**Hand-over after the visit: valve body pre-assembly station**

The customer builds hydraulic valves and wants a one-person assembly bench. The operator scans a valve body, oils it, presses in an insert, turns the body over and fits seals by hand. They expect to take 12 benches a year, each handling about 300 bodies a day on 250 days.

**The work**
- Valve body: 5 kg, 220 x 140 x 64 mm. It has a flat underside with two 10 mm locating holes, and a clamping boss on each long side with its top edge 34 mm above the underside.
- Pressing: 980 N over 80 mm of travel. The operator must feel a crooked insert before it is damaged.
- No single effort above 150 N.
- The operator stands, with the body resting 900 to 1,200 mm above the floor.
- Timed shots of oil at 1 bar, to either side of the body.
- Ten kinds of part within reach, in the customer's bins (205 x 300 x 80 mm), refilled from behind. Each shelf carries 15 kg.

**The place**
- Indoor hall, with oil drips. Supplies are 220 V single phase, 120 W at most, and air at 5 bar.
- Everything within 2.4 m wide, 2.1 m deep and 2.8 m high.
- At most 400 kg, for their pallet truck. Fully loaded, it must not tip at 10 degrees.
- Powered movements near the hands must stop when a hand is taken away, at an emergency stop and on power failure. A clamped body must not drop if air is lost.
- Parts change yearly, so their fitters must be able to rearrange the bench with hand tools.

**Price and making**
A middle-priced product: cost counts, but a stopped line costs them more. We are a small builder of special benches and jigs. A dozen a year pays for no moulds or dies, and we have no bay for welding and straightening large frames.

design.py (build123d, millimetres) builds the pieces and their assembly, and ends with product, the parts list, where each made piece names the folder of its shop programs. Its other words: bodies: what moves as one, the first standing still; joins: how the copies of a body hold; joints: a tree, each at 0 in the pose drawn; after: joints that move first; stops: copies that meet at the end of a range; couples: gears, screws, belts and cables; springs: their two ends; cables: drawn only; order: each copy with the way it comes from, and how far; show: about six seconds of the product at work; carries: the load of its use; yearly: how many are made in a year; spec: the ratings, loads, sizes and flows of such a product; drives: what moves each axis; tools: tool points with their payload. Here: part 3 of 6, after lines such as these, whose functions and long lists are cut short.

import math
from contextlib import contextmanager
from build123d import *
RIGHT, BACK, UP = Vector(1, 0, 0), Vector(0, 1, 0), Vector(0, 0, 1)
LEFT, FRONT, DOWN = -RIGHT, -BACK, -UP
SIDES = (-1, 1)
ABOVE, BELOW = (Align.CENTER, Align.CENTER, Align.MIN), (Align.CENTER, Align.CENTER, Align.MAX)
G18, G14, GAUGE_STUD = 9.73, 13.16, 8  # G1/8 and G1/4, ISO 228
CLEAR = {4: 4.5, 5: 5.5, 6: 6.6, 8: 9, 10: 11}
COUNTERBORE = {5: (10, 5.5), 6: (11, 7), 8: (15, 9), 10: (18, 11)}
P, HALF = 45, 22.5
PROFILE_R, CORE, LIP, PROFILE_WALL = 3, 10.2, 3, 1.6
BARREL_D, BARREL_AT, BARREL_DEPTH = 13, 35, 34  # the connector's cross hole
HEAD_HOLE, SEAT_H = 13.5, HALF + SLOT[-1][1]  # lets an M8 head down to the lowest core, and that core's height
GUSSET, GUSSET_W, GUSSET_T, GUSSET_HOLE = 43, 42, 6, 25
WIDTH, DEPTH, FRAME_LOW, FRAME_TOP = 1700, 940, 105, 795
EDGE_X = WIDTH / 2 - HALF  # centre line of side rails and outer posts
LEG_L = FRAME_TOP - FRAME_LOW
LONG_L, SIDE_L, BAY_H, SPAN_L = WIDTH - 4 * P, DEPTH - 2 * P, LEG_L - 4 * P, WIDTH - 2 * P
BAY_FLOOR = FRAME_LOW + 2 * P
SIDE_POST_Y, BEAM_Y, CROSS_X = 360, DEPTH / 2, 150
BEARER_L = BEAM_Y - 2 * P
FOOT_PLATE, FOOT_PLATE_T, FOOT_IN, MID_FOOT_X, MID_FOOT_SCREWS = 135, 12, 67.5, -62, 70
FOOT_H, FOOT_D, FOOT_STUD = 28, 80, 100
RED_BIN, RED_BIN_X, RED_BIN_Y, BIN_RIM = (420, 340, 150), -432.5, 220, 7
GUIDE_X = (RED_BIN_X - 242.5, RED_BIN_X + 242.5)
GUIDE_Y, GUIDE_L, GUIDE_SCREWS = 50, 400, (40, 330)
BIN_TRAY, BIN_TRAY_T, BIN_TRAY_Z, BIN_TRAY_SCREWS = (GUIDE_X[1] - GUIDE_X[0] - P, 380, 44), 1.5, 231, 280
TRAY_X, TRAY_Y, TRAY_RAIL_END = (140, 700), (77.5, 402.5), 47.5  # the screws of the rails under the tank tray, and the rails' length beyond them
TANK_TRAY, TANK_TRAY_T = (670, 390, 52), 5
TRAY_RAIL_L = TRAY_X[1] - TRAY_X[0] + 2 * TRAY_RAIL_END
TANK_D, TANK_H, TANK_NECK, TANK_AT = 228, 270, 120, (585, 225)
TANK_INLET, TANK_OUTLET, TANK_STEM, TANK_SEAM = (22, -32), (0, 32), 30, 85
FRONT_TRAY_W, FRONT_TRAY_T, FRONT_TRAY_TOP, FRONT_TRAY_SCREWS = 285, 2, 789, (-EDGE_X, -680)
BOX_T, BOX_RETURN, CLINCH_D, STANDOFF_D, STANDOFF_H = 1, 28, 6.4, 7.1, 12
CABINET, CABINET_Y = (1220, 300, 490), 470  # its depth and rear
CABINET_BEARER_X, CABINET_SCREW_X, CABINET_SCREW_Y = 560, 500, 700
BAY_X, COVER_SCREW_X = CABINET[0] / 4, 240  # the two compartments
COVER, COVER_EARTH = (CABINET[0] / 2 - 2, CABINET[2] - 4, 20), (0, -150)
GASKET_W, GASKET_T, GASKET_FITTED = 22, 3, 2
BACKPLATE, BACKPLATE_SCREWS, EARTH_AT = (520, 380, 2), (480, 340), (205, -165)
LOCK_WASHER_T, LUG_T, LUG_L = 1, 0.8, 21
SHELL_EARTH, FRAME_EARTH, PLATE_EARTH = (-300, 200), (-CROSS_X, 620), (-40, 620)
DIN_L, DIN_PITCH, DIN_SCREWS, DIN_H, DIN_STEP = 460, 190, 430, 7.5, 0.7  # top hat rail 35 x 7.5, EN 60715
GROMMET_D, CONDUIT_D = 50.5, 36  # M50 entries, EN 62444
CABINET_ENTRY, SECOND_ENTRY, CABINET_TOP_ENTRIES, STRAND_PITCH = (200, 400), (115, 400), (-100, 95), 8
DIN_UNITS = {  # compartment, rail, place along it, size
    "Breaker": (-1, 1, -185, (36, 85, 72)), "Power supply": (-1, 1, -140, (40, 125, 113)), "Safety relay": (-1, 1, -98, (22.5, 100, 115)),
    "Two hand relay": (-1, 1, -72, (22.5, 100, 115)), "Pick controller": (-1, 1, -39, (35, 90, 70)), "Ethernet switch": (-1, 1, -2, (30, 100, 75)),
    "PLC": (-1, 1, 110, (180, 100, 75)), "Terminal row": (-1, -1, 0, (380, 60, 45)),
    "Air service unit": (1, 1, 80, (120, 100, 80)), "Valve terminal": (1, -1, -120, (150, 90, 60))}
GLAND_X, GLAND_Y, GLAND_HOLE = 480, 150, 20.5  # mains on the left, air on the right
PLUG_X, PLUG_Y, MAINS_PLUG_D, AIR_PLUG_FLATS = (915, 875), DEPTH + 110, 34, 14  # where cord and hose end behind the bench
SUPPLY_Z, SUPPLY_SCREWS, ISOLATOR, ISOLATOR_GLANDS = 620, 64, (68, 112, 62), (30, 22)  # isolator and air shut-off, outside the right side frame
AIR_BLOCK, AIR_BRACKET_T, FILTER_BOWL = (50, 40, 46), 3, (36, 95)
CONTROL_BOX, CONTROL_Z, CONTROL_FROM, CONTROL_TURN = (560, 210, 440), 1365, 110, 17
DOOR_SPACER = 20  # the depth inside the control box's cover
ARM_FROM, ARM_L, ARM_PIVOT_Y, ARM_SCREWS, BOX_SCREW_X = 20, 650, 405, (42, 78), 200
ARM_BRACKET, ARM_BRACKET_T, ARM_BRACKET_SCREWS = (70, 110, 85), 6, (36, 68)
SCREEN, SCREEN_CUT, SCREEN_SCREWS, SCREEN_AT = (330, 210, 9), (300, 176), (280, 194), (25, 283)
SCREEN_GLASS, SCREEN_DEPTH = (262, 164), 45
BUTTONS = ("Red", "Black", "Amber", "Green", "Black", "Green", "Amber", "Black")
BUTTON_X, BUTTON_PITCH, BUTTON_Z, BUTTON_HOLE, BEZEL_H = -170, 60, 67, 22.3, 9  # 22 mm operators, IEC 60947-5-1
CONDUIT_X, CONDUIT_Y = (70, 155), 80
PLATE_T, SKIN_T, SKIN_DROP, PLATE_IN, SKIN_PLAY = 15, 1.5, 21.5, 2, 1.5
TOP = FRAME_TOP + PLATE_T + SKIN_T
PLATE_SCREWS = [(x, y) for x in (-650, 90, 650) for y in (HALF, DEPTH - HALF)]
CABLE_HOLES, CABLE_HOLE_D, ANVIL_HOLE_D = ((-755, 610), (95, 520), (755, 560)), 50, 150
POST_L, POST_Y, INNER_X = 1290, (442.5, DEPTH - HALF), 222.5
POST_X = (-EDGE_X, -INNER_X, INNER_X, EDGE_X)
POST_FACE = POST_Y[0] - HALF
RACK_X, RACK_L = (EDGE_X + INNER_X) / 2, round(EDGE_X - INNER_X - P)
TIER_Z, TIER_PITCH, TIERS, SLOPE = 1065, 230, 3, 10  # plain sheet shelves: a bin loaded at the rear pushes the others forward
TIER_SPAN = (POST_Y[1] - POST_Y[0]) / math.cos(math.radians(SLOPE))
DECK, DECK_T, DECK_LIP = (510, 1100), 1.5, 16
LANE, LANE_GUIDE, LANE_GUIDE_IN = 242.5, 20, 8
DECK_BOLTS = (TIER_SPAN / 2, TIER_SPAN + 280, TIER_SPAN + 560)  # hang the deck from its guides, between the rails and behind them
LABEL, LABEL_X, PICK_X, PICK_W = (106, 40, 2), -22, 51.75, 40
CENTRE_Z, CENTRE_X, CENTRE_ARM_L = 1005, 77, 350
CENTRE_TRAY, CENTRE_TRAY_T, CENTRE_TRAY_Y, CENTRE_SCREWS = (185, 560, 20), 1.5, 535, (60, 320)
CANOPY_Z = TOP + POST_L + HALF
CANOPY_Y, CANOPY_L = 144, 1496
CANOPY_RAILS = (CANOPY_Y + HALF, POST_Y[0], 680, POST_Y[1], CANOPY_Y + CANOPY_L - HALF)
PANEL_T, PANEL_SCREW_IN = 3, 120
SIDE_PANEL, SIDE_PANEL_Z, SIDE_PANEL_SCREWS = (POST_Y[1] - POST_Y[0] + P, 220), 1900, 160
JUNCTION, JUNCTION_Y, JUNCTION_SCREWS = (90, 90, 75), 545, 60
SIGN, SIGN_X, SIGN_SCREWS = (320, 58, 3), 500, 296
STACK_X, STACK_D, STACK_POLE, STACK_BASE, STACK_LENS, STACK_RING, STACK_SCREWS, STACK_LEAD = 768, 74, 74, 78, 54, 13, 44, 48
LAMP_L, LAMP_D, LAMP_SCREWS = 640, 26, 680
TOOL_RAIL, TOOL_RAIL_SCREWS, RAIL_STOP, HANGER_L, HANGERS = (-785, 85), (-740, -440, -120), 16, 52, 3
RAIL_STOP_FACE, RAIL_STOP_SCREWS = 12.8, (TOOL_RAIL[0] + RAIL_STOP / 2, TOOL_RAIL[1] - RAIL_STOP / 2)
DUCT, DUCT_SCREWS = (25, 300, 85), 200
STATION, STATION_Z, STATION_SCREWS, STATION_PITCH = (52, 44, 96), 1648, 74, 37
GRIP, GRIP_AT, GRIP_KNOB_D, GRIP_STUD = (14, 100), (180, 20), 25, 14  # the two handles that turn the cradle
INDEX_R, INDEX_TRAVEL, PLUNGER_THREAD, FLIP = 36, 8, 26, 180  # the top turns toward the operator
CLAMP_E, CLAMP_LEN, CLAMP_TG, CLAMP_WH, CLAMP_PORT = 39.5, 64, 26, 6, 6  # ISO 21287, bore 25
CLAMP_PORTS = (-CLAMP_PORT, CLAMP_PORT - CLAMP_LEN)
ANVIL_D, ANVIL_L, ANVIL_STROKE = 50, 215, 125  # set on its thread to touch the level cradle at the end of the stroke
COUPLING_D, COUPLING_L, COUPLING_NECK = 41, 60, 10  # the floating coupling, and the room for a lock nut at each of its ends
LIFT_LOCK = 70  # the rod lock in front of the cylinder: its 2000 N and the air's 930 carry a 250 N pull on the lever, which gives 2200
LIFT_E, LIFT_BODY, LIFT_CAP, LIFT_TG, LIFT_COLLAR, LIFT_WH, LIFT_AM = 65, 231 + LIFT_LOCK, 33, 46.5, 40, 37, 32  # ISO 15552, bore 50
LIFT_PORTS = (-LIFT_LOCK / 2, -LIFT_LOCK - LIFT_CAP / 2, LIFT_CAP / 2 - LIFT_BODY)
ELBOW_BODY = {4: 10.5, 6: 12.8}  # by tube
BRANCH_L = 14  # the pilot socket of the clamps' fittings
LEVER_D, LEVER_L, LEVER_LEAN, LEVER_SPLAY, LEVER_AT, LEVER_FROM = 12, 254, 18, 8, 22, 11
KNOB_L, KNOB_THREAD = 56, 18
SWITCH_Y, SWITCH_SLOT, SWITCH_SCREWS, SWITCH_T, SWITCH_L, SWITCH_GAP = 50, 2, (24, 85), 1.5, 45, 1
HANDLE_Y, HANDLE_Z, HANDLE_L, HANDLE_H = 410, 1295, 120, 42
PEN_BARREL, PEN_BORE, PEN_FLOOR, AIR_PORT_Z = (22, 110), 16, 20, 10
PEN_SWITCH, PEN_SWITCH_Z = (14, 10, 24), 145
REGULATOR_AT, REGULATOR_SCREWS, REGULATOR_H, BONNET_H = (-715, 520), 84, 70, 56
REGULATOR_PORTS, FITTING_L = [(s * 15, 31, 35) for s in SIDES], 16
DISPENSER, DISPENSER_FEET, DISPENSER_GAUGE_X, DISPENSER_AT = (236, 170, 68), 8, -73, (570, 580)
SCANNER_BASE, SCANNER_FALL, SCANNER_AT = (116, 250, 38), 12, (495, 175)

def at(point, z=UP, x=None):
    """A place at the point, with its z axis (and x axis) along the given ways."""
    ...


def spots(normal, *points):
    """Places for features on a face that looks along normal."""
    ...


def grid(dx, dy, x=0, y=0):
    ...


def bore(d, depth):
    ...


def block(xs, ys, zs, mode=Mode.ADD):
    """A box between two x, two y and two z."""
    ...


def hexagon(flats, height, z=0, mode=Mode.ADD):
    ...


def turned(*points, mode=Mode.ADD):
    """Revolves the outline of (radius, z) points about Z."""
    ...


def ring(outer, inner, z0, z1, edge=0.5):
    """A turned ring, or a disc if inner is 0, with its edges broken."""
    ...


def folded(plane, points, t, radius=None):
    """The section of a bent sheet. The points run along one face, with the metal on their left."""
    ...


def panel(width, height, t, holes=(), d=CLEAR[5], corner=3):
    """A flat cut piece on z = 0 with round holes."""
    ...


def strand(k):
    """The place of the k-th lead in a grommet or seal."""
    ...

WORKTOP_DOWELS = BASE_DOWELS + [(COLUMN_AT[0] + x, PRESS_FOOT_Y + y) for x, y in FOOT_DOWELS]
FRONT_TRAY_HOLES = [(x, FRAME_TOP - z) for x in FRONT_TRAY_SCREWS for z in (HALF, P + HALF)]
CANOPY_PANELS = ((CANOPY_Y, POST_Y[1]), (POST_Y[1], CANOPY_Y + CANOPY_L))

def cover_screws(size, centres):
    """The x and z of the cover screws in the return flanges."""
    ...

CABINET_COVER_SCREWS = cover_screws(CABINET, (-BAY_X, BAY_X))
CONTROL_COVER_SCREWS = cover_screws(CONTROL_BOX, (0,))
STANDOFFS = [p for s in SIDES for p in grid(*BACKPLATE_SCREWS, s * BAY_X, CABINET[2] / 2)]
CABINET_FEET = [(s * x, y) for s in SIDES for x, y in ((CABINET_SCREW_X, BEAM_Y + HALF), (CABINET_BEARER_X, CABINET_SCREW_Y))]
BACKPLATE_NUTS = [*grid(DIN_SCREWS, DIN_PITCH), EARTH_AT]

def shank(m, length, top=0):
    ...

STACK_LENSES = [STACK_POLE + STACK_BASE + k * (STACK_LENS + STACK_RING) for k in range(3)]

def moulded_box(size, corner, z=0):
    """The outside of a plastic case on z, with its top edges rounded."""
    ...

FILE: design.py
def make_stop_mushroom():
    with BuildPart() as head:
        with BuildSketch(Plane.XZ):
            with BuildLine():
                Polyline((0, 34), (0, 0), (14, 0), (14, 18), (20, 20), (20, 28))
                TangentArc((0, 34), (20, 28), tangent=(1, 0))
            make_face()
        revolve(axis=Axis.Z)
    return head.part


def make_button_station():
    """Its side bears on z = 0, and its buttons face -y."""
    width, depth, height = STATION
    with BuildPart() as box:
        add(moulded_box((height, depth, width), 4))
        with Locations(*[(s * STATION_SCREWS / 2, 0, width) for s in SIDES]):
            bore(CLEAR[5], width)
            bore(10.5, width - 3)
    return box.part


def make_button_cap():
    with BuildPart() as cap:
        Cylinder(13, 8, align=ABOVE)
        fillet(cap.edges().group_by(Axis.Z)[-1], 2)
    return cap.part


def make_button_barrel():
    """A 22 mm operator with its bezel and legend frame; the panel's front is z = 0."""
    with BuildPart() as barrel:
        turned((0, -16), (11, -16), (11, 0), (15, 0), (15, BEZEL_H - 1), (14, BEZEL_H), (0, BEZEL_H))
        block((-15, 15), (0, 36), (0, 2))
        block((-11, 11), (19, 32), (0, 2), Mode.SUBTRACT)
    return barrel.part


def make_contact_block():
    with BuildPart() as contacts:
        ring(28, 0, -6, 0)
        block((-15, 15), (-20, 20), (-50, -6))
        bore(22, 17)
    return contacts.part


def make_rotary_handle():
    """A 22 mm operator; the wall's outer face is z = 0."""
    with BuildPart() as handle:
        Cylinder(11, 16, align=BELOW)
        panel(48, 48, 4)
        ring(40, 0, 4, 12)
        block((-20, 20), (-5, 5), (12, 30))
    return handle.part


SUPPLY_HOLES = [(0, s * SUPPLY_SCREWS / 2) for s in SIDES]


def make_isolator():
    """In its own case, with two cord grips underneath; its back is z = 0 and y is up."""
    _, height, depth = ISOLATOR
    with BuildPart() as case:
        add(moulded_box(ISOLATOR, 6))
        with spots(FRONT, *[(s * ISOLATOR_GLANDS[0] / 2, -height / 2 - ISOLATOR_GLANDS[1], depth / 2) for s in SIDES]):
            Cylinder(11, ISOLATOR_GLANDS[1], align=BELOW)
            bore(10, ISOLATOR_GLANDS[1])
        with Locations((0, 0, depth)):
            bore(22, 17)
            with Locations(*SUPPLY_HOLES):
                bore(CLEAR[5], depth)
                bore(10.5, depth - 3)
    return case.part


def make_shutoff_valve():
    """On its bracket, whose back is z = 0. The hose enters from +x, and the filter hangs on the nipple opposite."""
    width, _, depth = AIR_BLOCK
    with BuildPart() as valve:
        panel(P, SUPPLY_SCREWS + 20, AIR_BRACKET_T, SUPPLY_HOLES)
        panel(*AIR_BLOCK)
        with Locations((0, 0, depth)):
            bore(22, 17)
        with spots(LEFT, (-width / 2, 0, depth / 2)):
            Cylinder(G14 / 2, GAUGE_STUD, align=ABOVE)
            Hole(4)
    return valve.part


def make_filter_regulator():
    """With its knob above, and its bowl and drain cock below; y is up."""
    (width, height, depth), (bowl, drop) = AIR_BLOCK, FILTER_BOWL
    with BuildPart() as unit:
        panel(*AIR_BLOCK)
        with spots(BACK, (0, 0, depth / 2)):
            Cylinder(15, height / 2 + 45, align=ABOVE)
            Cylinder(bowl / 2, drop, align=BELOW)
        fillet(unit.edges().group_by(Axis.Y)[0], 10)
        with spots(FRONT, (0, -drop, depth / 2)):
            Cylinder(5, 16, align=ABOVE)
        with Locations((0, 0, depth)):
            bore(G18, GAUGE_STUD + 1)
        with spots(RIGHT, (width / 2, 0, depth / 2)):
            bore(G14, GAUGE_STUD + 1)
            Hole(4)
    return unit.part


def make_touch_panel():
    width, height, t = SCREEN
    with BuildPart() as unit:
        add(moulded_box(SCREEN, 6))
        Box(SCREEN_CUT[0] - 4, SCREEN_CUT[1] - 4, SCREEN_DEPTH, align=BELOW)
        with Locations((0, 0, t)):
            Box(SCREEN_GLASS[0] + 3, SCREEN_GLASS[1] + 3, 3, align=BELOW, mode=Mode.SUBTRACT)
        with spots(DOWN, *[(x, y, 0) for x, y in grid(*SCREEN_SCREWS)]):
            bore(4, t - 1.5)
    return unit.part


def make_touch_glass():
    with BuildPart() as glass:
        Box(*SCREEN_GLASS, 1, align=ABOVE)
    return glass.part


def make_junction_box():
    with BuildPart() as box:
        add(moulded_box(JUNCTION, 8))
        with spots(DOWN, *[(0, s * JUNCTION_SCREWS / 2, 0) for s in SIDES]):
            bore(5, 10)
        with Locations(*[(x, y, JUNCTION[2]) for x, y in grid(JUNCTION[0] - 20, JUNCTION[1] - 20)]):
            bore(8, 3)
    return box.part


def make_proximity_switch():
    """Its sensing face is z = 0."""
    with BuildPart() as switch:
        turned((0, 0), (3.5, 0), (4, 0.5), (4, SWITCH_L - 6), (3, SWITCH_L - 6), (3, SWITCH_L), (0, SWITCH_L))
    return switch.part


def make_grommet(leads=None):
    """For sheet between z = -BOX_T and 0. With leads it is a membrane, pierced so that it grips and seals each of them."""
    r = GROMMET_D / 2
    hole = 0 if leads else r - 4
    with BuildPart() as grommet:
        turned((hole, -BOX_T - 3), (r - 1, -BOX_T - 3), (r + 0.8, -BOX_T), (r, -BOX_T), (r, 0), (r + 4, 0), (r + 3, 3), (hole, 3))
        for d, places in (leads or {}).items():
            with Locations(*map(strand, places)):
                Hole(d / 2)
    return grommet.part


def make_pen_switch():
    """A clip round the pen's barrel, with a button for the forefinger at +y."""
    r, (width, depth, height) = PEN_BARREL[0] / 2, PEN_SWITCH
    with BuildPart() as switch:
        Cylinder(r + 1.5, height / 2, align=ABOVE)
        block((-width / 2, width / 2), (0, r + depth), (0, height))
        with spots(BACK, (0, r + depth, height / 2)):
            Cylinder(4.5, 2, align=ABOVE)
        Hole(r)
        block((-6, 6), (-2 * r, 0), (0, height), Mode.SUBTRACT)
    return switch.part


def make_cable_gland():
    with BuildPart() as gland:
        turned((0, -10), (10, -10), (10, 0), (11, 0), (11, 20), (7, 25), (0, 25))
        hexagon(24, 5)
        hexagon(24, 10, 8)
        Hole(5)
    return gland.part


def make_mains_plug():
    """Three flat pins to GB 1002; the cord enters at z = 0."""
    with BuildPart() as plug:
        turned((0, 0), (6.5, 0), (8, 22), (MAINS_PLUG_D / 2, 36), (MAINS_PLUG_D / 2, 50), (0, 50))
        with Locations((0, 0, 50)):
            with PolarLocations(8, 3):
                Box(6.4, 1.5, 18, align=ABOVE)
    return plug.part


def make_air_plug():
    """A quick coupling's plug, bore 7.2; the hose enters at z = 0."""
    with BuildPart() as plug:
        turned((4, 0), (6.5, 0), (6.5, 22), (6, 22), (6, 27), (4.8, 28), (4.8, 31), (6, 32), (6, 34), (5, 35), (5, 42), (3.6, 42), (3.6, 14), (4, 14))
        hexagon(AIR_PLUG_FLATS, 8, 14)
        Hole(3.6)
    return plug.part


def make_conduit_gland():
    with BuildPart() as gland:
        turned((0, -12), (25, -12), (25, 0), (26, 0), (26, 16), (22, 18), (0, 18))
        hexagon(56, 6)
        Hole(CONDUIT_D / 2 + 0.25)
    return gland.part


# ---------------------------------------------------------------- bought: in the cabinet

def make_din_rail():
    with BuildPart() as rail:
        extrude(folded(Plane.YZ, [(-17.5, 6.5), (-13.5, 6.5), (-13.5, 0), (13.5, 0), (13.5, 6.5), (17.5, 6.5)], 1, 0.8), DIN_L / 2, both=True)
        with GridLocations(DIN_SCREWS, 0, 2, 1):
            Hole(CLEAR[5] / 2)
    return rail.part


def make_din_unit(size):
    """A case that snaps on the top hat rail, whose face is z = 0. Its terminals lie on the steps above and below its nose."""
    width, height, depth = size
    hook = [(17.5, 0), (17.5, -1), (16.9, -1), (18, -3), (18.7, -3), (18.7, 0)]
    with BuildPart() as unit:
        with BuildSketch(Plane.YZ):
            half = [(height / 2, 0), (height / 2, DIN_STEP * depth), (height / 2 - 16, DIN_STEP * depth), (height / 2 - 16, depth)]
            Polygon(*half, *[(-y, z) for y, z in half[::-1]], align=None)
            Polygon(*hook, align=None)
            Polygon(*[(-y, z) for y, z in hook[::-1]], align=None)
            with Locations(*[(s * y, 6) for s in SIDES for y in (17, 19.7)]):
                Rectangle(1, 12, mode=Mode.SUBTRACT)
        extrude(amount=width / 2, both=True)
    return unit.part


# ---------------------------------------------------------------- bought: air and oil

def make_clamp_cylinder():
    """Its front face is z = 0 and its ports face +y."""
    with BuildPart() as body:
        with BuildSketch():
            RectangleRounded(CLAMP_E, CLAMP_E, 4)
            with GridLocations(CLAMP_TG, CLAMP_TG, 2, 2):
                Circle(2.5, mode=Mode.SUBTRACT)
        extrude(amount=-CLAMP_LEN)
        bore(10.2, CLAMP_LEN - 2 * CLAMP_PORT)
        for side in SIDES:
            block((side * (CLAMP_E / 2 - 4), side * CLAMP_E / 2), (-2.6, 2.6), (2 * CLAMP_PORT - CLAMP_LEN, -2 * CLAMP_PORT), Mode.SUBTRACT)
        with spots(BACK, *[(0, CLAMP_E / 2, z) for z in CLAMP_PORTS]):
            bore(5, 4.5)
    return body.part


def make_clamp_rod():
    with BuildPart() as rod:
        ring(10, 0, 2 * CLAMP_PORT - CLAMP_LEN, CLAMP_WH)
        with Locations((0, 0, CLAMP_WH)):
            bore(6, 12)
    return rod.part


def make_reed_switch():
    with BuildPart() as switch:
        Box(5.2, 20, 4, align=BELOW)
    return switch.part

def make_lift_cylinder():
    """Its front face is z = 0 and its ports face +y."""
    with BuildPart() as body:
        for z, length in ((0, LIFT_LOCK + LIFT_CAP), (LIFT_CAP - LIFT_BODY, LIFT_CAP)):
            with BuildSketch(Plane.XY.offset(z)):
                RectangleRounded(LIFT_E, LIFT_E, 6.5)
            extrude(amount=-length)
        with BuildSketch(Plane.XY.offset(-LIFT_LOCK - LIFT_CAP)):
            RectangleRounded(LIFT_E - 3, LIFT_E - 3, 8)
            Circle(25, mode=Mode.SUBTRACT)
            with PolarLocations(LIFT_E / 2 - 1.5, 4):
                Rectangle(8, 5.2, mode=Mode.SUBTRACT)
        extrude(amount=LIFT_LOCK + 2 * LIFT_CAP - LIFT_BODY)
        ring(LIFT_COLLAR, 0, 0, 26.8)
        with Locations((0, 0, 27)):
            bore(20.2, 27 + LIFT_LOCK + LIFT_CAP)
        with GridLocations(LIFT_TG, LIFT_TG, 2, 2):
            bore(8, 16)
        with spots(BACK, *[(0, LIFT_E / 2, z) for z in LIFT_PORTS]):
            bore(G14, 10)
    return body.part


def make_lift_rod():
    """Drawn in; the piston is at its lower end."""
    low, high, end = LIFT_CAP - LIFT_BODY, -LIFT_LOCK - LIFT_CAP - ANVIL_STROKE, LIFT_WH + LIFT_AM
    with BuildPart() as rod:
        turned((0, low), (24.9, low), (24.9, high), (10, high), (10, LIFT_WH), (8, LIFT_WH), (8, end - 1), (7, end), (0, end))
    return rod.part


def make_floating_coupling():
    """Its stud floats 1 to each side; it is drawn in one piece with its socket, whose mouth is z = 0"""
    with BuildPart() as coupling:
        hexagon(27, COUPLING_L / 2)
        ring(COUPLING_D, 0, COUPLING_L / 2, COUPLING_L, edge=2)
        ring(16, 0, COUPLING_L / 2, COUPLING_L + LIFT_AM, edge=1)
        with spots(DOWN, (0, 0, 0)):
            bore(16, 26)
    return coupling.part


def make_elbow(thread, stud, flats, height, reach, tube, branch=0):
    """A push-in elbow; it seats on z = 0 and takes its tube from +x, and a pilot tube on the side of y that branch names."""
    r = ELBOW_BODY[tube] / 2
    with BuildPart() as elbow:
        Cylinder(thread / 2, stud, align=BELOW)
        hexagon(flats, 4)
        with Locations((0, 0, 4)):
            Cylinder(r, height - 4, align=ABOVE)
        with spots(RIGHT, (-r, 0, height)):
            Cylinder(r - 0.2, reach + r, align=ABOVE)
        if branch:
            with spots(BACK * branch, (0, branch * BRANCH_L, height)):
                Cylinder(r - 0.7, BRANCH_L, align=BELOW)
                bore(tube + 0.05, BRANCH_L)
        with spots(RIGHT, (reach, 0, height)):
            bore(tube + 0.25, reach + 1)
        with Locations((0, 0, height)):
            bore(2.5, height + stud)
    return elbow.part


def make_straight_fitting():
    with BuildPart() as fitting:
        turned((0, -7), (G14 / 2, -7), (G14 / 2, 0), (6, 0), (6, FITTING_L), (0, FITTING_L))
        hexagon(16, 6)
        Hole(3)
    return fitting.part


def make_tank():
    """With its lid, the bail that shuts it, the dip tube, the air inlet's stem and the relief valve."""
    r, lid = TANK_D / 2, TANK_NECK / 2
    with BuildPart() as tank:
        with BuildSketch(Plane.XZ) as section:
            Polygon((0, 0), (r, 0), (r, TANK_H - 25), (TANK_NECK / 2, TANK_H), (0, TANK_H), align=None)
            fillet(section.vertices().sort_by_distance((r, TANK_H))[0], 45)
            fillet(section.vertices().sort_by_distance((r, 0))[0], 14)
        revolve(axis=Axis.Z)
        turned((r - 1, TANK_SEAM - 3), (r + 1, TANK_SEAM - 1), (r + 1, TANK_SEAM + 1), (r - 1, TANK_SEAM + 3))
        turned((0, 2), (r - 14, 2), (r - 2, 14), (r - 2, TANK_H - 60), (r - 30, TANK_H - 17), (lid - 6, TANK_H - 3), (0, TANK_H - 3), mode=Mode.SUBTRACT)
        turned((0, TANK_H), (lid - 2, TANK_H), (lid - 2, TANK_H + 6), (lid - 12, TANK_H + 12), (0, TANK_H + 14))
        with BuildLine() as bail:
            FilletPolyline(*[(x * (lid - 14), 0, TANK_H + z) for x, z in ((-1, 5), (-1, 60), (1, 60), (1, 5))], radius=16)
        with BuildSketch(Plane(bail.line @ 0)):
            Circle(3)
        sweep(path=bail.line)
        with Locations((*TANK_OUTLET, TANK_H + 45)):
            Cylinder(8, 40, align=BELOW)
            Cylinder(4, TANK_H + 35, align=BELOW)
            bore(5, TANK_H + 35)
        with Locations((*TANK_INLET, TANK_H + TANK_STEM)):
            Cylinder(9, TANK_STEM, align=BELOW)
            Cylinder(G18 / 2, GAUGE_STUD, align=ABOVE)
            Hole(2, TANK_STEM + 5)
        with Locations((-25, -28, TANK_H)):
            Cylinder(8, 50, align=ABOVE)
    return tank.part


def make_tank_regulator():
    with BuildPart() as regulator:
        block((-20, 20), (-20, 20), (0, 42))
        turned((0, 42), (18, 42), (14, 60), (16, 62), (16, 86), (13, 90), (0, 90))
        with Locations(at((0, 0, 0), DOWN), at((0, -20, 21), FRONT)):
            bore(G18, GAUGE_STUD + 1)
    return regulator.part


def make_gauge(d):
    with BuildPart() as gauge:
        turned((0, -GAUGE_STUD), (G18 / 2, -GAUGE_STUD), (G18 / 2, 0), (d / 2 - 2, 0), (d / 2, 2), (d / 2, 16), (d / 2 - 2, 18), (d / 2 - 3, 18), (d / 2 - 3, 15), (2, 15), (2, 17), (0, 17))
    return gauge.part


def make_regulator_body():
    with BuildPart() as body:
        panel(REGULATOR_SCREWS + 20, 60, 4, [(s * REGULATOR_SCREWS / 2, 0) for s in SIDES], CLEAR[6], corner=8)
        panel(62, 62, REGULATOR_H, corner=12)
        with Locations((0, 0, REGULATOR_H)):
            bore(48, 11)
        with spots(FRONT, (0, -31, REGULATOR_H / 2)):
            bore(G18, GAUGE_STUD + 1)
        with spots(BACK, *REGULATOR_PORTS):
            bore(G14, 10)
    return body.part


def make_regulator_bonnet():
    with BuildPart() as bonnet:
        turned((0, -10), (24, -10), (24, 0), (46, 0), (50, 4), (50, 44), (44, 52), (16, BONNET_H), (5, BONNET_H), (5, BONNET_H - 16), (0, BONNET_H - 16))
    return bonnet.part


def make_regulator_handle():
    with BuildPart() as handle:
        turned((0, -15), (5, -15), (5, 0), (13, 0), (13, 20), (6, 70), (0, 72))
    return handle.part


def make_dispenser():
    width, depth, height = DISPENSER
    with BuildPart() as case:
        with BuildSketch(Plane.XZ):
            with Locations((0, DISPENSER_FEET + height / 2)):
                RectangleRounded(width, height, 5)
        extrude(amount=depth / 2, both=True)
        with GridLocations(width - 40, depth - 40, 2, 2):
            Cylinder(9, DISPENSER_FEET, align=ABOVE)
        with spots(FRONT, (DISPENSER_GAUGE_X, -depth / 2, DISPENSER_FEET + height / 2)):
            bore(G18, GAUGE_STUD)
    return case.part


def make_dispenser_front():
    with BuildPart() as front:
        panel(DISPENSER[0] - 10, DISPENSER[2] - 8, 2, [(DISPENSER_GAUGE_X, 0)], 11)
        with Locations((75, -14, 2)):
            with GridLocations(22, 0, 3, 1):
                Box(14, 12, 2, align=ABOVE)
        with Locations((-10, 0, 2)):
            Cylinder(12, 14, align=ABOVE)
    return front.part


def make_dispenser_display():
    with BuildPart() as display:
        Box(36, 14, 1, align=ABOVE)
    return display.part


def make_scanner_base():
    """A wedge that rises to the rear."""
    width, length, height = SCANNER_BASE
    with BuildPart() as base:
        with BuildSketch(Plane.YZ):
            Polygon((-length / 2, 0), (length / 2, 0), (length / 2, height), (-length / 2, height - SCANNER_FALL), align=None)
        extrude(amount=width / 2, both=True)
        fillet(base.edges().filter_by(Axis.Z), 22)
    return base.part


SCANNER_ROWS = ((-112, 34, 34), (-100, 42, 42), (-40, 40, 44), (20, 44, 50), (48, 76, 72), (95, 84, 80), (118, 74, 68))  # y, width, height


def scanner_shell(rows, grow=0):
    with BuildPart() as shell:
        for y, width, height in rows:
            with BuildSketch(Plane.XZ.offset(-y)):
                with Locations((0, height / 2 + grow / 2)):
                    RectangleRounded(width + 2 * grow, height + grow, 0.4 * height)
        loft(ruled=True)
    return shell.part


def make_scanner():
    """It lies in its base with its head to the rear."""
    return scanner_shell(SCANNER_ROWS)


def make_scanner_armour():
    with BuildPart() as armour:
        add(scanner_shell(SCANNER_ROWS[1:], 2))
        add(make_scanner(), mode=Mode.SUBTRACT)
        with BuildSketch(Plane.YZ):
            Polygon((-120, -5), (130, -5), (130, 52), (45, 52), (15, 22), (-120, 22), align=None)
        extrude(amount=60, both=True, mode=Mode.SUBTRACT)
    return armour.part


# ---------------------------------------------------------------- bought: handles

def make_lever_knob():
    with BuildPart() as knob:
        with BuildSketch(Plane.XZ):
            with BuildLine():
                Polyline((0, KNOB_L), (0, 0), (10, 0))
                Spline((10, 0), (18, 0.58 * KNOB_L), (0, KNOB_L), tangents=((0.45, 1), (-1, 0)))
            make_face()
        revolve(axis=Axis.Z)
        with spots(DOWN, (0, 0, 0)):
            bore(LEVER_D, KNOB_THREAD + 2)
    return knob.part


def make_handle_knob():
    """A ball on an M8 stud; its flat is z = 0."""
    with BuildPart() as knob:
        with Locations((0, 0, 0.4 * GRIP_KNOB_D)):
            Sphere(GRIP_KNOB_D / 2)
        split(bisect_by=Plane.XY)
        shank(8, GRIP_STUD)
    return knob.part


def make_bow_handle():
    with BuildPart() as handle:
        with BuildSketch(Plane.XZ) as outline:
            Rectangle(HANDLE_L + 20, HANDLE_H, align=(Align.CENTER, Align.MIN))
            Rectangle(HANDLE_L - 20, HANDLE_H - 12, align=(Align.CENTER, Align.MIN), mode=Mode.SUBTRACT)
            fillet(outline.vertices().filter_by(lambda v: v.Y > 1), 9)
        extrude(amount=10, both=True)
        with Locations(*[(s * HANDLE_L / 2, 0, HANDLE_H) for s in SIDES]):
            bore(CLEAR[6], HANDLE_H)
            bore(COUNTERBORE[6][0], HANDLE_H - 8)
    return handle.part


def make_plunger_body():
    with BuildPart() as body:
        shank(16, PLUNGER_THREAD)
        hexagon(19, 8)
        Hole(4.03)
    return body.part


def make_plunger_pin():
    tip = -PLUNGER_THREAD - INDEX_TRAVEL
    with BuildPart() as pin:
        turned((0, tip), (3.3, tip), (3.98, tip + 0.7), (3.98, 8), (9.5, 8), (9.5, 16), (15.5, 26), (15.5, 31), (10, 36), (0, 37))
    return pin.part


# ---------------------------------------------------------------- the station, in the order of its assembly

def xyz(vector):
    return [round(c, 4) + 0 for c in Vector(vector)]


def lay(start, along, face):
    """The place of a profile that runs from start along a way, with its -y side toward face."""
    return at(start, along, along.cross(face))


class Plan:
    """Records where each copy lies, which body carries it, what joins it and how it gets there."""

    def __init__(self):
        self.places, self.bodies, self.joins, self.order = {}, {"frame": []}, [], []
        self.steps, self.frame, self.body, self.onward = self.order, Location(), "frame", []

    def way(self, vector):
        return xyz((self.frame * Pos(Vector(vector))).position - self.frame.position)

    def place_of(self, name):
        kind, number = name.rsplit("-", 1)
        return self.places[kind][int(number) - 1]

    def point_on(self, name, *point):
        return (self.place_of(name) * Pos(*point)).position

    def copies(self, kind, piece):
        return [place * piece for place in self.places[kind]]

    def copy(self, kind, place=Location(), body=None):
        self.places.setdefault(kind, []).append(self.frame * place)
        name = f"{kind}-{len(self.places[kind])}"
        self.bodies.setdefault(body or self.body, []).append(name)
        return name

    def step(self, names, way=None, travel=30, **more):
        """way: where the copies come from, or a list of moves outward."""
        if isinstance(way, list) or self.onward:
            more["path"] = [self.way(move) for move in (way if isinstance(way, list) else [way * travel])] + self.onward
        elif way is not None:
            more |= {"from": self.way(way), "travel": round(travel)}
        self.steps.append({"put": names, **more})

    def put(self, kind, places=Location(), way=None, travel=30, body=None, **joins):
        """Copies of one kind in one step; joins such as press="Head-1". Gives the first one's name."""
        names = [self.copy(kind, place, body) for place in (places if isinstance(places, list) else [places])]
        self.step(names, way, travel)
        self.joins += [[name, other, how] for how, other in joins.items() for name in names]
        return names[0]

    def unit(self, parts, way=None, travel=30, **joins):
        """The parts of one bought unit, each as kind, place and perhaps body; the joins are the first one's."""
        names = [self.copy(*part) for part in parts]
        self.step(names, way, travel)
        self.joins += [[names[0], other, how] for how, other in joins.items()]
        return names[0]

    @contextmanager
    def inside(self, place=Location(), body=None):
        outer = self.frame, self.body
        self.frame, self.body = self.frame * place, body or self.body
        yield
        self.frame, self.body = outer

    @contextmanager
    def reached(self, *moves):
        """What is put within has these further moves on its way out."""
        self.onward = [self.way(move) for move in moves]
        yield
        self.onward = []

    @contextmanager
    def group(self, name, way=None, travel=30):
        """What is put within is built aside, and then comes in as one."""
        outer, self.steps = self.steps, []
        yield
        name = f"{name} {sum('group' in step for step in self.order) + 1}".lower()
        self.order.append({"group": name, "steps": self.steps})
        self.steps = outer
        self.step([f"@{name}"], way, travel)

    def screws(self, head, m, length, points, way, grip=0, sunk=0):
        return self.put(f"{head} screw M{m}x{length}", [at(Vector(p) + way * grip, way) for p in points], way, length + sunk + 1)

    def hammer_nuts(self, m, points, way, along):
        for point in points:
            name = self.copy(f"Hammer nut M{m}", at(Vector(point) - way * LIP, way, along))
            self.step([name], way, 12, turn={"at": xyz(self.place_of(name).position), "axis": self.way(way), "angle": 90})

    @contextmanager
    def on_slot(self, head, m, length, points, way, along, grip, sunk=0):
        """What is put within is screwed to hammer nuts at points on a slot that runs along the given way."""
        self.hammer_nuts(m, points, way, along)
        yield
        self.screws(head, m, length, points, way, grip, sunk)

    def member(self, kind, place, length, way=None, travel=30, double=False, ends=(0, 1)):
        """A profile with its connectors, which slide along the slots that they join."""
        cores = (-HALF, HALF) if double else (0,)
        seats = [[Pos(x, 0, length * end) * Rot(0, 180 * end, 0) for x in cores] for end in ends]
        with self.group(kind, way, travel), self.inside(place):
            name = self.put(kind)
            self.put("Barrel nut", sum(seats, []), FRONT, BARREL_DEPTH)
            for end, anchors in zip(ends, seats):
                self.put("Anchor bolt", anchors, UP if end else DOWN, BARREL_AT + 10)
        return name

    def cover(self, host, spans, cores=(0,), turn=0):
        """Black strips, each as start and length, in the slots on one side of a profile."""
        with self.inside(self.frame.inverse() * self.place_of(host)):
            names = [self.copy(f"Slot cover {length}", Pos(x, 0) * Rot(0, 0, turn) * Pos(0, -HALF, start)) for x in cores for start, length in spans]
            self.step(names, FRONT.rotate(Axis.Z, turn), 6)
        self.joins += [[name, host, "snap"] for name in names]

    def end_caps(self, host, length, ends=(0, 1), kind="End cap"):
        with self.inside(self.frame.inverse() * self.place_of(host)):
            for end in ends:
                self.put(kind, Pos(0, 0, length) if end else Rot(180, 0, 0), UP if end else DOWN, 11, press=host)

    def gusset(self, corner, way, along, on_plate=False):
        """In the corner between a post, whose face looks along, and a face that looks toward way."""
        foot, side = Vector(corner) + along * GUSSET_HOLE, Vector(corner) + way * GUSSET_HOLE
        if not on_plate:
            self.hammer_nuts(8, [foot], way, along)
        with self.on_slot("Button", 8, 16, [side], along, way, GUSSET_T):
            self.put("Gusset", at(corner, way, along), (way + along).normalized(), 30)
        self.screws("Button", 8, 20 if on_plate else 16, [foot], way, GUSSET_T)


plan = Plan()
BOTH = (-HALF, HALF)


def between_barrels(length):
    """Cover spans that leave a rail's barrel nuts open."""
    short = BARREL_AT - 8
    return [(0, short), (BARREL_AT + 8, length - 2 * BARREL_AT - 16), (length - short, short)]


def build_base():
    floor, top, shelf, rear = FRAME_LOW + P, FRAME_TOP - P, BAY_FLOOR - HALF, DEPTH - HALF
    plan.member("Floor beam", lay((-SPAN_L / 2, BEAM_Y, shelf), RIGHT, DOWN), SPAN_L, double=True)
    for y, xs in ((P, (*GUIDE_X, *TRAY_X)), (BEAM_Y + P, (-CABINET_BEARER_X, CABINET_BEARER_X))):
        for x in sorted(xs, key=abs):
            plan.member("Bearer", lay((x, y, shelf), BACK, DOWN), BEARER_L, RIGHT if x > 0 else LEFT, WIDTH / 2 - abs(x))
    legs, rails = [], []
    for kind, y, face in (("Front floor rail", HALF, FRONT), ("Rear floor rail", rear, BACK)):
        rails.append(plan.member(kind, lay((-LONG_L / 2, y, floor), RIGHT, face), LONG_L, RIGHT, LONG_L, True))
        legs.append(plan.member("Centre leg", lay((0, y, BAY_FLOOR), UP, face), BAY_H, RIGHT, WIDTH / 2, True))
    rails.append(plan.member("Top rail", lay((-LONG_L / 2, HALF, top), RIGHT, FRONT), LONG_L, RIGHT, WIDTH / 2, True))
    for side in SIDES:
        plan.member("Cross member", lay((side * CROSS_X, P, top + HALF), BACK, DOWN), SIDE_L, RIGHT * side, WIDTH / 2 - CROSS_X)
    rails.append(plan.member("Top rail", lay((-LONG_L / 2, rear, top), RIGHT, BACK), LONG_L, RIGHT, WIDTH / 2 + CROSS_X, True))
    for side in SIDES:
        x, out = side * EDGE_X, RIGHT * side
        with plan.group("Side frame", BACK, DEPTH / 2):
            post = plan.member("Side post", lay((x, SIDE_POST_Y, BAY_FLOOR), UP, out), BAY_H)
            side_rails = [plan.member("Side rail", lay((x, P, z), BACK, out), SIDE_L, BACK, SIDE_POST_Y, True) for z in (floor, top)]
        plan.cover(post, between_barrels(BAY_H) if side < 0 else [between_barrels(BAY_H)[0], (BARREL_AT + 8, 300)])
        for rail in side_rails:
            plan.cover(rail, between_barrels(SIDE_L), BOTH)
        for y, face in ((HALF, FRONT), (rear, BACK)):
            leg = plan.put("Corner leg", lay((x - side * HALF, y, FRAME_LOW), UP, face), UP, LEG_L)
            plan.cover(leg, [(0, BAY_H if (side, y) == (-1, HALF) else LEG_L)], BOTH)
            outer = side if y == HALF else -side
            plan.cover(leg, [(0, 424 if (side, y) == (1, rear) else LEG_L)], (outer * HALF,), outer * 90)
    behind_tray = FRONT_TRAY_W - 2 * P
    top_spans = [(behind_tray, LONG_L - behind_tray - BARREL_AT - 8), between_barrels(LONG_L)[-1]]
    for host, spans in zip(rails + legs, (between_barrels(LONG_L), [(0, LONG_L)], top_spans, [(0, LONG_L)], between_barrels(BAY_H), [(0, BAY_H)])):
        plan.cover(host, spans, BOTH)


def build_feet():
    corners = zip(((-WIDTH / 2, 0), (WIDTH / 2, 0), (WIDTH / 2, DEPTH), (-WIDTH / 2, DEPTH)), range(0, 360, 90))
    corner = ("Corner foot plate", [((FOOT_PLATE - HALF, HALF), RIGHT), ((HALF, FOOT_PLATE - HALF), BACK)], (FOOT_IN, FOOT_IN))
    middle = ("Middle foot plate", [((s * MID_FOOT_SCREWS / 2, HALF), RIGHT) for s in SIDES], (0, FOOT_IN))
    for (kind, screws, foot), (x, y), turn in [(corner, *c) for c in corners] + [(middle, (MID_FOOT_X, 0), 0), (middle, (MID_FOOT_X, DEPTH), 180)]:
        with plan.inside(Pos(x, y, FRAME_LOW) * Rot(0, 0, turn)):
            for point, along in screws:
                plan.hammer_nuts(8, [point], DOWN, along)
            plan.put(kind, way=DOWN)
            plan.screws("Cap", 8, 20, [point for point, _ in screws], DOWN, FOOT_PLATE_T)
            with plan.group("Foot", DOWN, 40):
                plan.unit([(part, Pos(*foot, FOOT_H - FRAME_LOW)) for part in ("Foot stud", "Foot pad")])
                plan.put("Nut M12", at((*foot, -FOOT_PLATE_T), DOWN), UP, 50)


CABINET_PLACE = Pos(0, CABINET_Y, BAY_FLOOR)


def clinch_nuts(shell, size, screws):
    plan.put("Clinch nut M5", [at((x, size[1] - BOX_T, z), FRONT) for x, z in screws], FRONT, 5, press=shell)


def earth_stud(place, length=10):
    with plan.inside(place):
        plan.put("Lock washer M5", way=UP, travel=5)
        plan.put("Earth lug", Pos(0, 0, LOCK_WASHER_T), UP, 5)
        plan.screws("Button", 5, length, [(0, 0)], UP, LOCK_WASHER_T + LUG_T)


def conduit_glands(points, way, *onward):
    """In a sheet whose outer face looks along way; onward: how their nuts come into the box."""
    plan.put("Conduit gland", [at(point, way) for point in points], way, 13)
    with plan.reached(*onward):
        plan.put("Conduit nut", [at(Vector(point) - way * BOX_T, -way) for point in points], -way, 13)


def build_cabinet():
    width, depth, height = CABINET
    under_member = Vector(*FRAME_EARTH, FRAME_TOP - P)
    plan.hammer_nuts(5, [under_member], DOWN, BACK)
    earth_stud(at(under_member, DOWN, RIGHT))
    for x, y in CABINET_FEET:
        plan.hammer_nuts(5, [(x, y, BAY_FLOOR)], UP, RIGHT if y < CABINET_SCREW_Y else BACK)
    with plan.inside(CABINET_PLACE):
        with plan.group("Cabinet", LEFT, WIDTH):
            shell = plan.put("Cabinet shell")
            plan.put("Clinch nut M5", Pos(*SHELL_EARTH, height), UP, 5, press=shell)
            walls = [plan.put("Cabinet partition", at((-BOX_RETURN, 0, 0), RIGHT, BACK), LEFT, width / 2, weld=shell)]
            for side, kind, x in zip(SIDES, ("Left cabinet wall", "Right cabinet wall"), (-width / 2, width / 2 - BOX_T)):
                with plan.reached(RIGHT * side * width / 2):
                    clinch_nuts(shell, CABINET, cover_screws(CABINET, (side * BAY_X,)))
                walls.append(plan.put(kind, at((x, 0, 0), RIGHT, BACK), RIGHT * side, 10, weld=shell))
            for wall, kind in zip(walls[::2], ("Partition seal", "Grommet")):
                with plan.inside(plan.frame.inverse() * plan.place_of(wall)), plan.reached(UP * 70, RIGHT * depth):
                    plan.put(kind, Pos(*CABINET_ENTRY, BOX_T), UP, 6, snap=wall)
            for kind, x in zip(("Lead seal", "Tube seal"), CABINET_TOP_ENTRIES):
                plan.put(kind, Pos(x, CABINET_ENTRY[0], height), UP, 6, snap=shell)
            plan.put("Standoff M5", [at((x, 0, z), BACK) for x, z in STANDOFFS], FRONT, 14, press=shell)
            conduit_glands([(-width / 2, *entry) for entry in (CABINET_ENTRY, SECOND_ENTRY)], LEFT, RIGHT * 60, BACK * depth)
            with plan.reached(DOWN * 50, BACK * depth):
                earth_stud(at((*SHELL_EARTH, height - BOX_T), DOWN, BACK), 6)
        plan.put("Cable gland", [at((s * GLAND_X, GLAND_Y, 0), DOWN) for s in SIDES], DOWN, 12)
        with plan.reached(UP * 50, BACK * (DEPTH - CABINET_Y)):
            plan.screws("Button", 5, 10, [(x, y - CABINET_Y, 0) for x, y in CABINET_FEET], UP, BOX_T)
            plan.put("Gland nut", [Pos(s * GLAND_X, GLAND_Y, BOX_T) for s in SIDES], UP, 12)
        for side in SIDES:
            with plan.inside(at((side * BAY_X, STANDOFF_H, height / 2), BACK, LEFT)):
                with plan.group("Backplate", UP, depth):
                    plate = plan.put("Backplate")
                    plan.put("Clinch nut M5", [at(point, DOWN) for point in BACKPLATE_NUTS], DOWN, 5, press=plate)
                    earth_stud(at((*EARTH_AT, BACKPLATE[2]), UP, LEFT), 6)
                    for row in SIDES:
                        with plan.inside(Pos(0, row * DIN_PITCH / 2, BACKPLATE[2])):
                            rail = plan.put("DIN rail", way=UP)
                            plan.screws("Button", 5, 8, [(s * DIN_SCREWS / 2, 0) for s in SIDES], UP, 1)
                            for kind, (bay, level, x, _) in DIN_UNITS.items():
                                if (bay, level) == (side, row):
                                    plan.put(kind, Pos(-x, 0, DIN_H), UP, 10, snap=rail)
                plan.screws("Button", 5, 10, grid(*BACKPLATE_SCREWS), UP, BACKPLATE[2])
            with plan.group("Cover", [BACK * 20, RIGHT * side * WIDTH / 2]), plan.inside(at((side * BAY_X, depth + GASKET_FITTED, height / 2), BACK, LEFT)):
                cover = plan.put("Cabinet cover")
                plan.put("Clinch nut M5", Pos(*COVER_EARTH, BOX_T), UP, 5, press=cover)
                plan.put("Cover gasket", Pos(0, 0, -GASKET_T), DOWN, 5, glue=cover)
                earth_stud(at(COVER_EARTH, DOWN, RIGHT), 6)
        plan.screws("Button", 5, 8, [(x, depth, z) for x, z in CABINET_COVER_SCREWS], BACK, GASKET_FITTED + BOX_T)


def build_supplies():
    """Isolator and air shut-off, each with a padlock eye, where a standing person reaches them."""
    width, _, depth = AIR_BLOCK
    with plan.inside(at((WIDTH / 2, SIDE_POST_Y, SUPPLY_Z), RIGHT, BACK)), plan.on_slot("Button", 5, 12, SUPPLY_HOLES, UP, BACK, 3):
        plan.unit([("Isolator",), ("Isolator handle", Pos(0, 0, ISOLATOR[2]))], UP)
    with plan.inside(at((WIDTH / 2, DEPTH - HALF, SUPPLY_Z), RIGHT, BACK)), plan.on_slot("Button", 5, 12, SUPPLY_HOLES, UP, BACK, AIR_BRACKET_T):
        plan.unit([("Shutoff valve",), ("Shutoff handle", Pos(0, 0, depth)), ("Filter regulator", Pos(-width, 0)), ("Supply gauge", Pos(-width, 0, depth))], UP)


def build_bays():
    for x in GUIDE_X:
        with plan.on_slot("Cap", 8, 40, [(x, GUIDE_Y + s, BAY_FLOOR) for s in GUIDE_SCREWS], UP, BACK, SEAT_H, sunk=2 * P - SEAT_H):
            with plan.group("Bin guide", UP, 20):
                plan.end_caps(plan.put("Bin guide", lay((x, GUIDE_Y, BAY_FLOOR + P), BACK, RIGHT)), GUIDE_L, kind="Long end cap")
    walls = [([(x - side * HALF, RED_BIN_Y + s * BIN_TRAY_SCREWS / 2, BAY_FLOOR + P + HALF) for s in SIDES], LEFT * side) for side, x in zip(SIDES, GUIDE_X)]
    for points, way in walls:
        plan.hammer_nuts(5, points, way, BACK)
    plan.put("Bin tray", Pos(RED_BIN_X, RED_BIN_Y, BIN_TRAY_Z), UP, 60)
    for points, way in walls:
        plan.screws("Button", 5, 10, points, way, BIN_TRAY_T)
    with plan.on_slot("Cap", 8, 40, [(x, y, BAY_FLOOR) for x in TRAY_X for y in TRAY_Y], UP, BACK, SEAT_H, sunk=P - SEAT_H):
        for y in TRAY_Y[::-1]:
            with plan.group("Tray rail", [UP * 20, FRONT * (y + P)]):
                plan.end_caps(plan.put("Tray rail", lay((TRAY_X[0] - TRAY_RAIL_END, y, BAY_FLOOR + HALF), RIGHT, FRONT)), TRAY_RAIL_L)
    length, width, height = TANK_TRAY
    middle = (height + TANK_TRAY_T) / 2
    with plan.group("Tank tray", [UP * 10, FRONT * (width + P)]), plan.inside(Pos(sum(TRAY_X) / 2, sum(TRAY_Y) / 2, BAY_FLOOR + P)):
        floor = plan.put("Tank tray floor")
        plan.put("Tank tray side", [at((0, s * width / 2, middle), FRONT * s, RIGHT) for s in SIDES], UP, height, glue=floor)
        plan.put("Tank tray end", [at((s * length / 2, 0, middle), LEFT * s, BACK) for s in SIDES], UP, height, glue=floor)
    plan.joins += [[f"Tank tray end-{i}", f"Tank tray side-{j}", "glue"] for i in (1, 2) for j in (1, 2)]
    plan.joins += [[floor, f"Tray rail-{k}", "rests"] for k in (1, 2)]


def build_worktop():
    with plan.on_slot("Countersunk", 8, 25, [(x, y, FRAME_TOP) for x, y in PLATE_SCREWS], UP, RIGHT, PLATE_T):
        with plan.group("Top plate", UP):
            plate = plan.put("Top plate", Pos(0, 0, FRAME_TOP + PLATE_T))
            earth_stud(at((*PLATE_EARTH, FRAME_TOP), DOWN, LEFT))
    skin = plan.put("Worktop skin", Pos(0, DEPTH / 2, TOP) * Rot(180, 0, 0), UP, glue=plate)
    plan.put("Desk grommet", [Pos(x, y, TOP) for x, y in CABLE_HOLES], UP, 22, rests=skin)
    plan.put("Dowel 8x30", [Pos(x, y, TOP - 14) for x, y in WORKTOP_DOWELS], UP, 16, press=plate)
    for x, z in FRONT_TRAY_HOLES:
        plan.hammer_nuts(5, [(x, 0, z)], FRONT, UP if x == -EDGE_X else RIGHT)
    plan.put("Front tray", Pos(-WIDTH / 2, 0, FRONT_TRAY_TOP), FRONT)
    plan.screws("Button", 5, 10, [(x, 0, z) for x, z in FRONT_TRAY_HOLES], FRONT, FRONT_TRAY_T)


def deck_place(side, tier):
    """On the front rail's upper slot, with y up the slope."""
    return Pos(side * RACK_X, POST_Y[0], TIER_Z + tier * TIER_PITCH) * Rot(SLOPE, 0, 0) * Pos(0, 0, HALF)


def build_shelf(side, tier):
    lift = TOP + POST_L - TIER_Z - tier * TIER_PITCH
    with plan.inside(deck_place(side, tier)):
        plumb = UP.rotate(Axis.X, -SLOPE)
        rail, _ = [plan.member("Rack rail", lay((-RACK_L / 2, y, -HALF), RIGHT, BACK), RACK_L, plumb, lift) for y in (0, TIER_SPAN)]
        with plan.on_slot("Button", 5, 30, [(k * LANE, y) for k in (-1, 0, 1) for y in (0, TIER_SPAN)], UP, RIGHT, DECK_T + LANE_GUIDE):
            plan.put("Shelf deck", way=UP)
            plan.put("Lane guide", [lay((k * LANE, LANE_GUIDE_IN - HALF, DECK_T + LANE_GUIDE / 2), BACK, UP) for k in (-1, 0, 1)], UP)
        bolts = [(k * LANE, y, 0) for k in (-1, 0, 1) for y in DECK_BOLTS]
        plan.screws("Button", 5, 30, bolts, UP, DECK_T + LANE_GUIDE)
        plan.put("Lock nut M5", [at(point, DOWN) for point in bolts], DOWN, 10)
        sensors = [s * LANE / 2 + PICK_X for s in SIDES]
        ends = [0, *[RACK_L / 2 + x + s * PICK_W / 2 for x in sensors for s in SIDES], RACK_L]
        plan.cover(rail, [(a + 0.5, int(b - a - 1)) for a, b in zip(ends[::2], ends[1::2])], turn=180)
        plan.put("Pick sensor", [lay((x, -HALF, -HALF), RIGHT, FRONT) for x in sensors], FRONT, 6, snap=rail)
        plan.put("Label holder", [at((s * LANE / 2 + LABEL_X, -HALF, -HALF), FRONT, RIGHT) for s in SIDES], FRONT, 5, glue=rail)


def build_racks():
    spans = {-EDGE_X: [(0, 424), (508, 510), (1124, 120)], -INNER_X: [(0, POST_L)], INNER_X: [(0, 424), (522, 768)], EDGE_X: [(0, 424), (504, 740)]}
    for x in POST_X:
        for kind, y, way in zip(("Front post", "Rear post"), POST_Y, (BACK, FRONT)):
            post = plan.put(kind, Pos(x, y, TOP), UP)
            plan.gusset((x, y + way.Y * HALF, TOP), UP, way, on_plate=True)
            plan.cover(post, spans[x] if way is BACK else [(GUSSET, POST_L - 2 * GUSSET)])
    with plan.group("Centre support", UP, TOP + POST_L - CENTRE_Z):
        plan.member("Centre rail", lay((HALF - INNER_X, POST_Y[1], CENTRE_Z), RIGHT, DOWN), 2 * INNER_X - P)
        arm = plan.member("Centre arm", lay((CENTRE_X, POST_Y[1] - HALF - CENTRE_ARM_L, CENTRE_Z), BACK, DOWN), CENTRE_ARM_L, RIGHT, INNER_X, ends=(1,))
        plan.end_caps(arm, CENTRE_ARM_L, (0,))
    with plan.on_slot("Button", 5, 10, [(CENTRE_X, CENTRE_TRAY_Y + y, CENTRE_Z + HALF) for y in CENTRE_SCREWS], UP, BACK, CENTRE_TRAY_T):
        plan.put("Centre tray", Pos(CENTRE_X, CENTRE_TRAY_Y, CENTRE_Z + HALF), UP)
    for side in SIDES:
        for tier in range(TIERS):
            build_shelf(side, tier)
        z = TIER_Z + TIERS * TIER_PITCH
        plan.cover(plan.member("Rack rail", lay((side * RACK_X - RACK_L / 2, POST_Y[0], z), RIGHT, BACK), RACK_L, UP, TOP + POST_L - z), [(0, RACK_L)], turn=180)

def build_canopy():
    roof = CANOPY_Z + HALF
    with plan.group("Canopy", UP):
        left = plan.put("Canopy side", lay((-EDGE_X, CANOPY_Y, CANOPY_Z), BACK, UP))
        rails = [plan.member("Canopy rail", lay((-SPAN_L / 2, y, CANOPY_Z), RIGHT, BACK), SPAN_L, BACK, CANOPY_Y + CANOPY_L - y + P) for y in CANOPY_RAILS]
        right = plan.put("Canopy side", lay((EDGE_X, CANOPY_Y, CANOPY_Z), BACK, UP), BACK, CANOPY_L)
        for side in (left, right):
            plan.end_caps(side, CANOPY_L)
    plan.cover(left, [(CANOPY_L - POST_L + 2 * GUSSET, POST_L - 2 * GUSSET)], turn=-90)
    plan.cover(right, [(0, CANOPY_L)], turn=90)
    plan.cover(rails[0], [(SPAN_L / 2 + TOOL_RAIL[1] + 5, 250), (SPAN_L - 145, 145)], turn=180)
    plan.cover(rails[0], [(0, SPAN_L)], turn=-90)
    for rail in rails[2:]:
        plan.cover(rail, [(0, SPAN_L)], turn=180)
    for x in POST_X:
        for y in POST_Y:
            inward = LEFT * math.copysign(1, x)
            along = FRONT if abs(x) == EDGE_X else inward
            with plan.reached(DOWN * 70, inward * 60, FRONT * y):
                plan.gusset(Vector(x, y, TOP + POST_L) + along * HALF, DOWN, along)
    with plan.on_slot("Button", 5, 16, [(STACK_X + s * STACK_SCREWS / 2, CANOPY_RAILS[0], roof) for s in SIDES], UP, RIGHT, PANEL_T + 5):
        for kind, (y0, y1) in zip(("Front canopy panel", "Rear canopy panel"), CANOPY_PANELS):
            with plan.on_slot("Button", 5, 12, [(s * EDGE_X, y, roof) for s in SIDES for y in (y0 + PANEL_SCREW_IN, y1 - PANEL_SCREW_IN)], UP, BACK, PANEL_T):
                plan.put(kind, Pos(0, (y0 + y1) / 2, roof), UP)
        foot = Pos(STACK_X, CANOPY_RAILS[0], roof + PANEL_T)
        plan.unit([("Stack light", foot), *[(f"{colour} lens", foot * Pos(0, 0, z)) for colour, z in zip(("Green", "Amber", "Red"), STACK_LENSES)]], UP)
    with plan.inside(Pos(0, CANOPY_Y, CANOPY_Z)):
        with plan.on_slot("Button", 5, 12, [(SIGN_X + s * SIGN_SCREWS / 2, 0) for s in SIDES], FRONT, RIGHT, SIGN[2]):
            plan.put("Sign", at((SIGN_X, 0), FRONT, RIGHT), FRONT)
        ends = [(x, 0) for x in RAIL_STOP_SCREWS]
        plan.hammer_nuts(5, ends, FRONT, RIGHT)
        with plan.on_slot("Button", 5, 12, [(x, 0) for x in TOOL_RAIL_SCREWS], FRONT, RIGHT, 3):
            plan.put("Tool rail", way=FRONT)
        for k in range(HANGERS):
            reach = RAIL_STOP + (HANGERS - k) * HANGER_L
            plan.put("Hanger", Pos(TOOL_RAIL[1] - reach, 0), RIGHT, reach + 1, f"hanger {k + 1}")
        for x, way in zip(TOOL_RAIL, (LEFT, RIGHT)):
            plan.put("Rail stop", at((x, 0), way, BACK), way, RAIL_STOP + 1)
        plan.screws("Button", 5, 20, ends, FRONT, RAIL_STOP_FACE)
    with plan.reached(DOWN * 100, FRONT * POST_FACE), plan.on_slot("Button", 5, 12, [(s * LAMP_SCREWS / 2, POST_FACE, CANOPY_Z) for s in SIDES], FRONT, RIGHT, 3):
        plan.put("Task lamp", at((0, POST_FACE, CANOPY_Z), FRONT, RIGHT), FRONT)
    duct = Vector(-WIDTH / 2, CANOPY_Y - 16 + DUCT[1] / 2, CANOPY_Z)
    with plan.on_slot("Button", 5, 10, [duct + BACK * s * DUCT_SCREWS / 2 for s in SIDES], LEFT, BACK, 1.5):
        plan.put("Wiring duct", at(duct, LEFT, FRONT), LEFT)
    with plan.on_slot("Button", 5, 12, [(WIDTH / 2, y, SIDE_PANEL_Z + s * SIDE_PANEL_SCREWS / 2) for y in POST_Y for s in SIDES], RIGHT, UP, PANEL_T):
        with plan.group("Side panel", RIGHT, JUNCTION[2] + 5):
            plan.put("Side panel", at((WIDTH / 2, sum(POST_Y) / 2, SIDE_PANEL_Z), RIGHT, BACK))
            plan.put("Junction box", at((WIDTH / 2, JUNCTION_Y, SIDE_PANEL_Z), LEFT, FRONT), LEFT)
            plan.screws("Button", 5, 12, [(WIDTH / 2, JUNCTION_Y, SIDE_PANEL_Z + s * JUNCTION_SCREWS / 2) for s in SIDES], RIGHT, PANEL_T)


ARM_FRAME = Pos(-EDGE_X, ARM_PIVOT_Y, 0) * Rot(0, 0, -CONTROL_TURN)
CONTROL_PLACE = ARM_FRAME * Pos(HALF, -CONTROL_FROM - CONTROL_BOX[0] / 2, CONTROL_Z) * Rot(0, 0, 90)


def build_control_box():
    width, depth, height = CONTROL_BOX
    arms = ((DOWN, CONTROL_Z), (UP, CONTROL_Z + height))
    on_post = [(-EDGE_X, POST_FACE, z + way.Z * (P + s)) for way, z in arms for s in ARM_BRACKET_SCREWS]
    with plan.on_slot("Button", 8, 16, on_post, FRONT, UP, ARM_BRACKET_T), plan.group("Control box", FRONT):
        with plan.inside(CONTROL_PLACE):
            shell = plan.put("Control shell")
            clinch_nuts(shell, CONTROL_BOX, CONTROL_COVER_SCREWS)
            for x, way in ((-width / 2, LEFT), (width / 2 - BOX_T, RIGHT)):
                plan.put("Control end", at((x, 0, 0), RIGHT, BACK), way, 10, weld=shell)
            conduit_glands([(x, CONDUIT_Y, 0) for x in CONDUIT_X], DOWN, UP * 30, BACK * depth)
        for way, z in arms:
            with plan.inside(ARM_FRAME * Pos(0, 0, z)):
                points = [(0, s * BOX_SCREW_X - CONTROL_FROM - width / 2) for s in SIDES]
                with plan.group("Box arm", way):
                    arm = plan.put("Box arm", lay((0, -ARM_FROM, way.Z * HALF), FRONT, RIGHT))
                    plan.end_caps(arm, ARM_L)
                    plan.cover(arm, [(0, ARM_L)])
                    plan.hammer_nuts(8, points, -way, BACK)
                with plan.reached(-way * 50, LEFT * depth):
                    plan.screws("Button", 8, 12, points, -way, BOX_T)
                with plan.on_slot("Button", 8, 16, [(0, -s, way.Z * P) for s in ARM_SCREWS], way, BACK, ARM_BRACKET_T):
                    with plan.inside(plan.frame.inverse()):
                        plan.put("Arm bracket", at((-EDGE_X, POST_FACE, z + way.Z * P), way, RIGHT * way.Z), way)
        with plan.inside(CONTROL_PLACE * at((0, 0, 0), FRONT, RIGHT)):
            plan.unit([("Touch glass", Pos(*SCREEN_AT, SCREEN[2] - 3)), ("Touch panel", Pos(*SCREEN_AT))], UP, SCREEN_DEPTH + 2, glue="Touch panel-1")
            plan.screws("Button", 4, 8, grid(*SCREEN_SCREWS, *SCREEN_AT), DOWN, BOX_T)
            buttons = [Pos(BUTTON_X + k * BUTTON_PITCH, BUTTON_Z) for k in range(len(BUTTONS))]
            for colour, place in zip(BUTTONS, buttons):
                plan.unit([("Button barrel", place), (f"{colour} button", place * Pos(0, 0, BEZEL_H))], UP, 18)
            plan.put("Contact block", [place * Pos(0, 0, -BOX_T) for place in buttons], DOWN, 18)
        with plan.inside(CONTROL_PLACE):
            plan.put("Door spacer", [at((x, depth, z), BACK) for x, z in CONTROL_COVER_SCREWS], BACK)
            plan.put("Control cover", at((0, depth + DOOR_SPACER + BOX_T, height / 2), FRONT, RIGHT), BACK)
            plan.screws("Button", 5, 25, [(x, depth, z) for x, z in CONTROL_COVER_SCREWS], BACK, DOOR_SPACER + BOX_T)
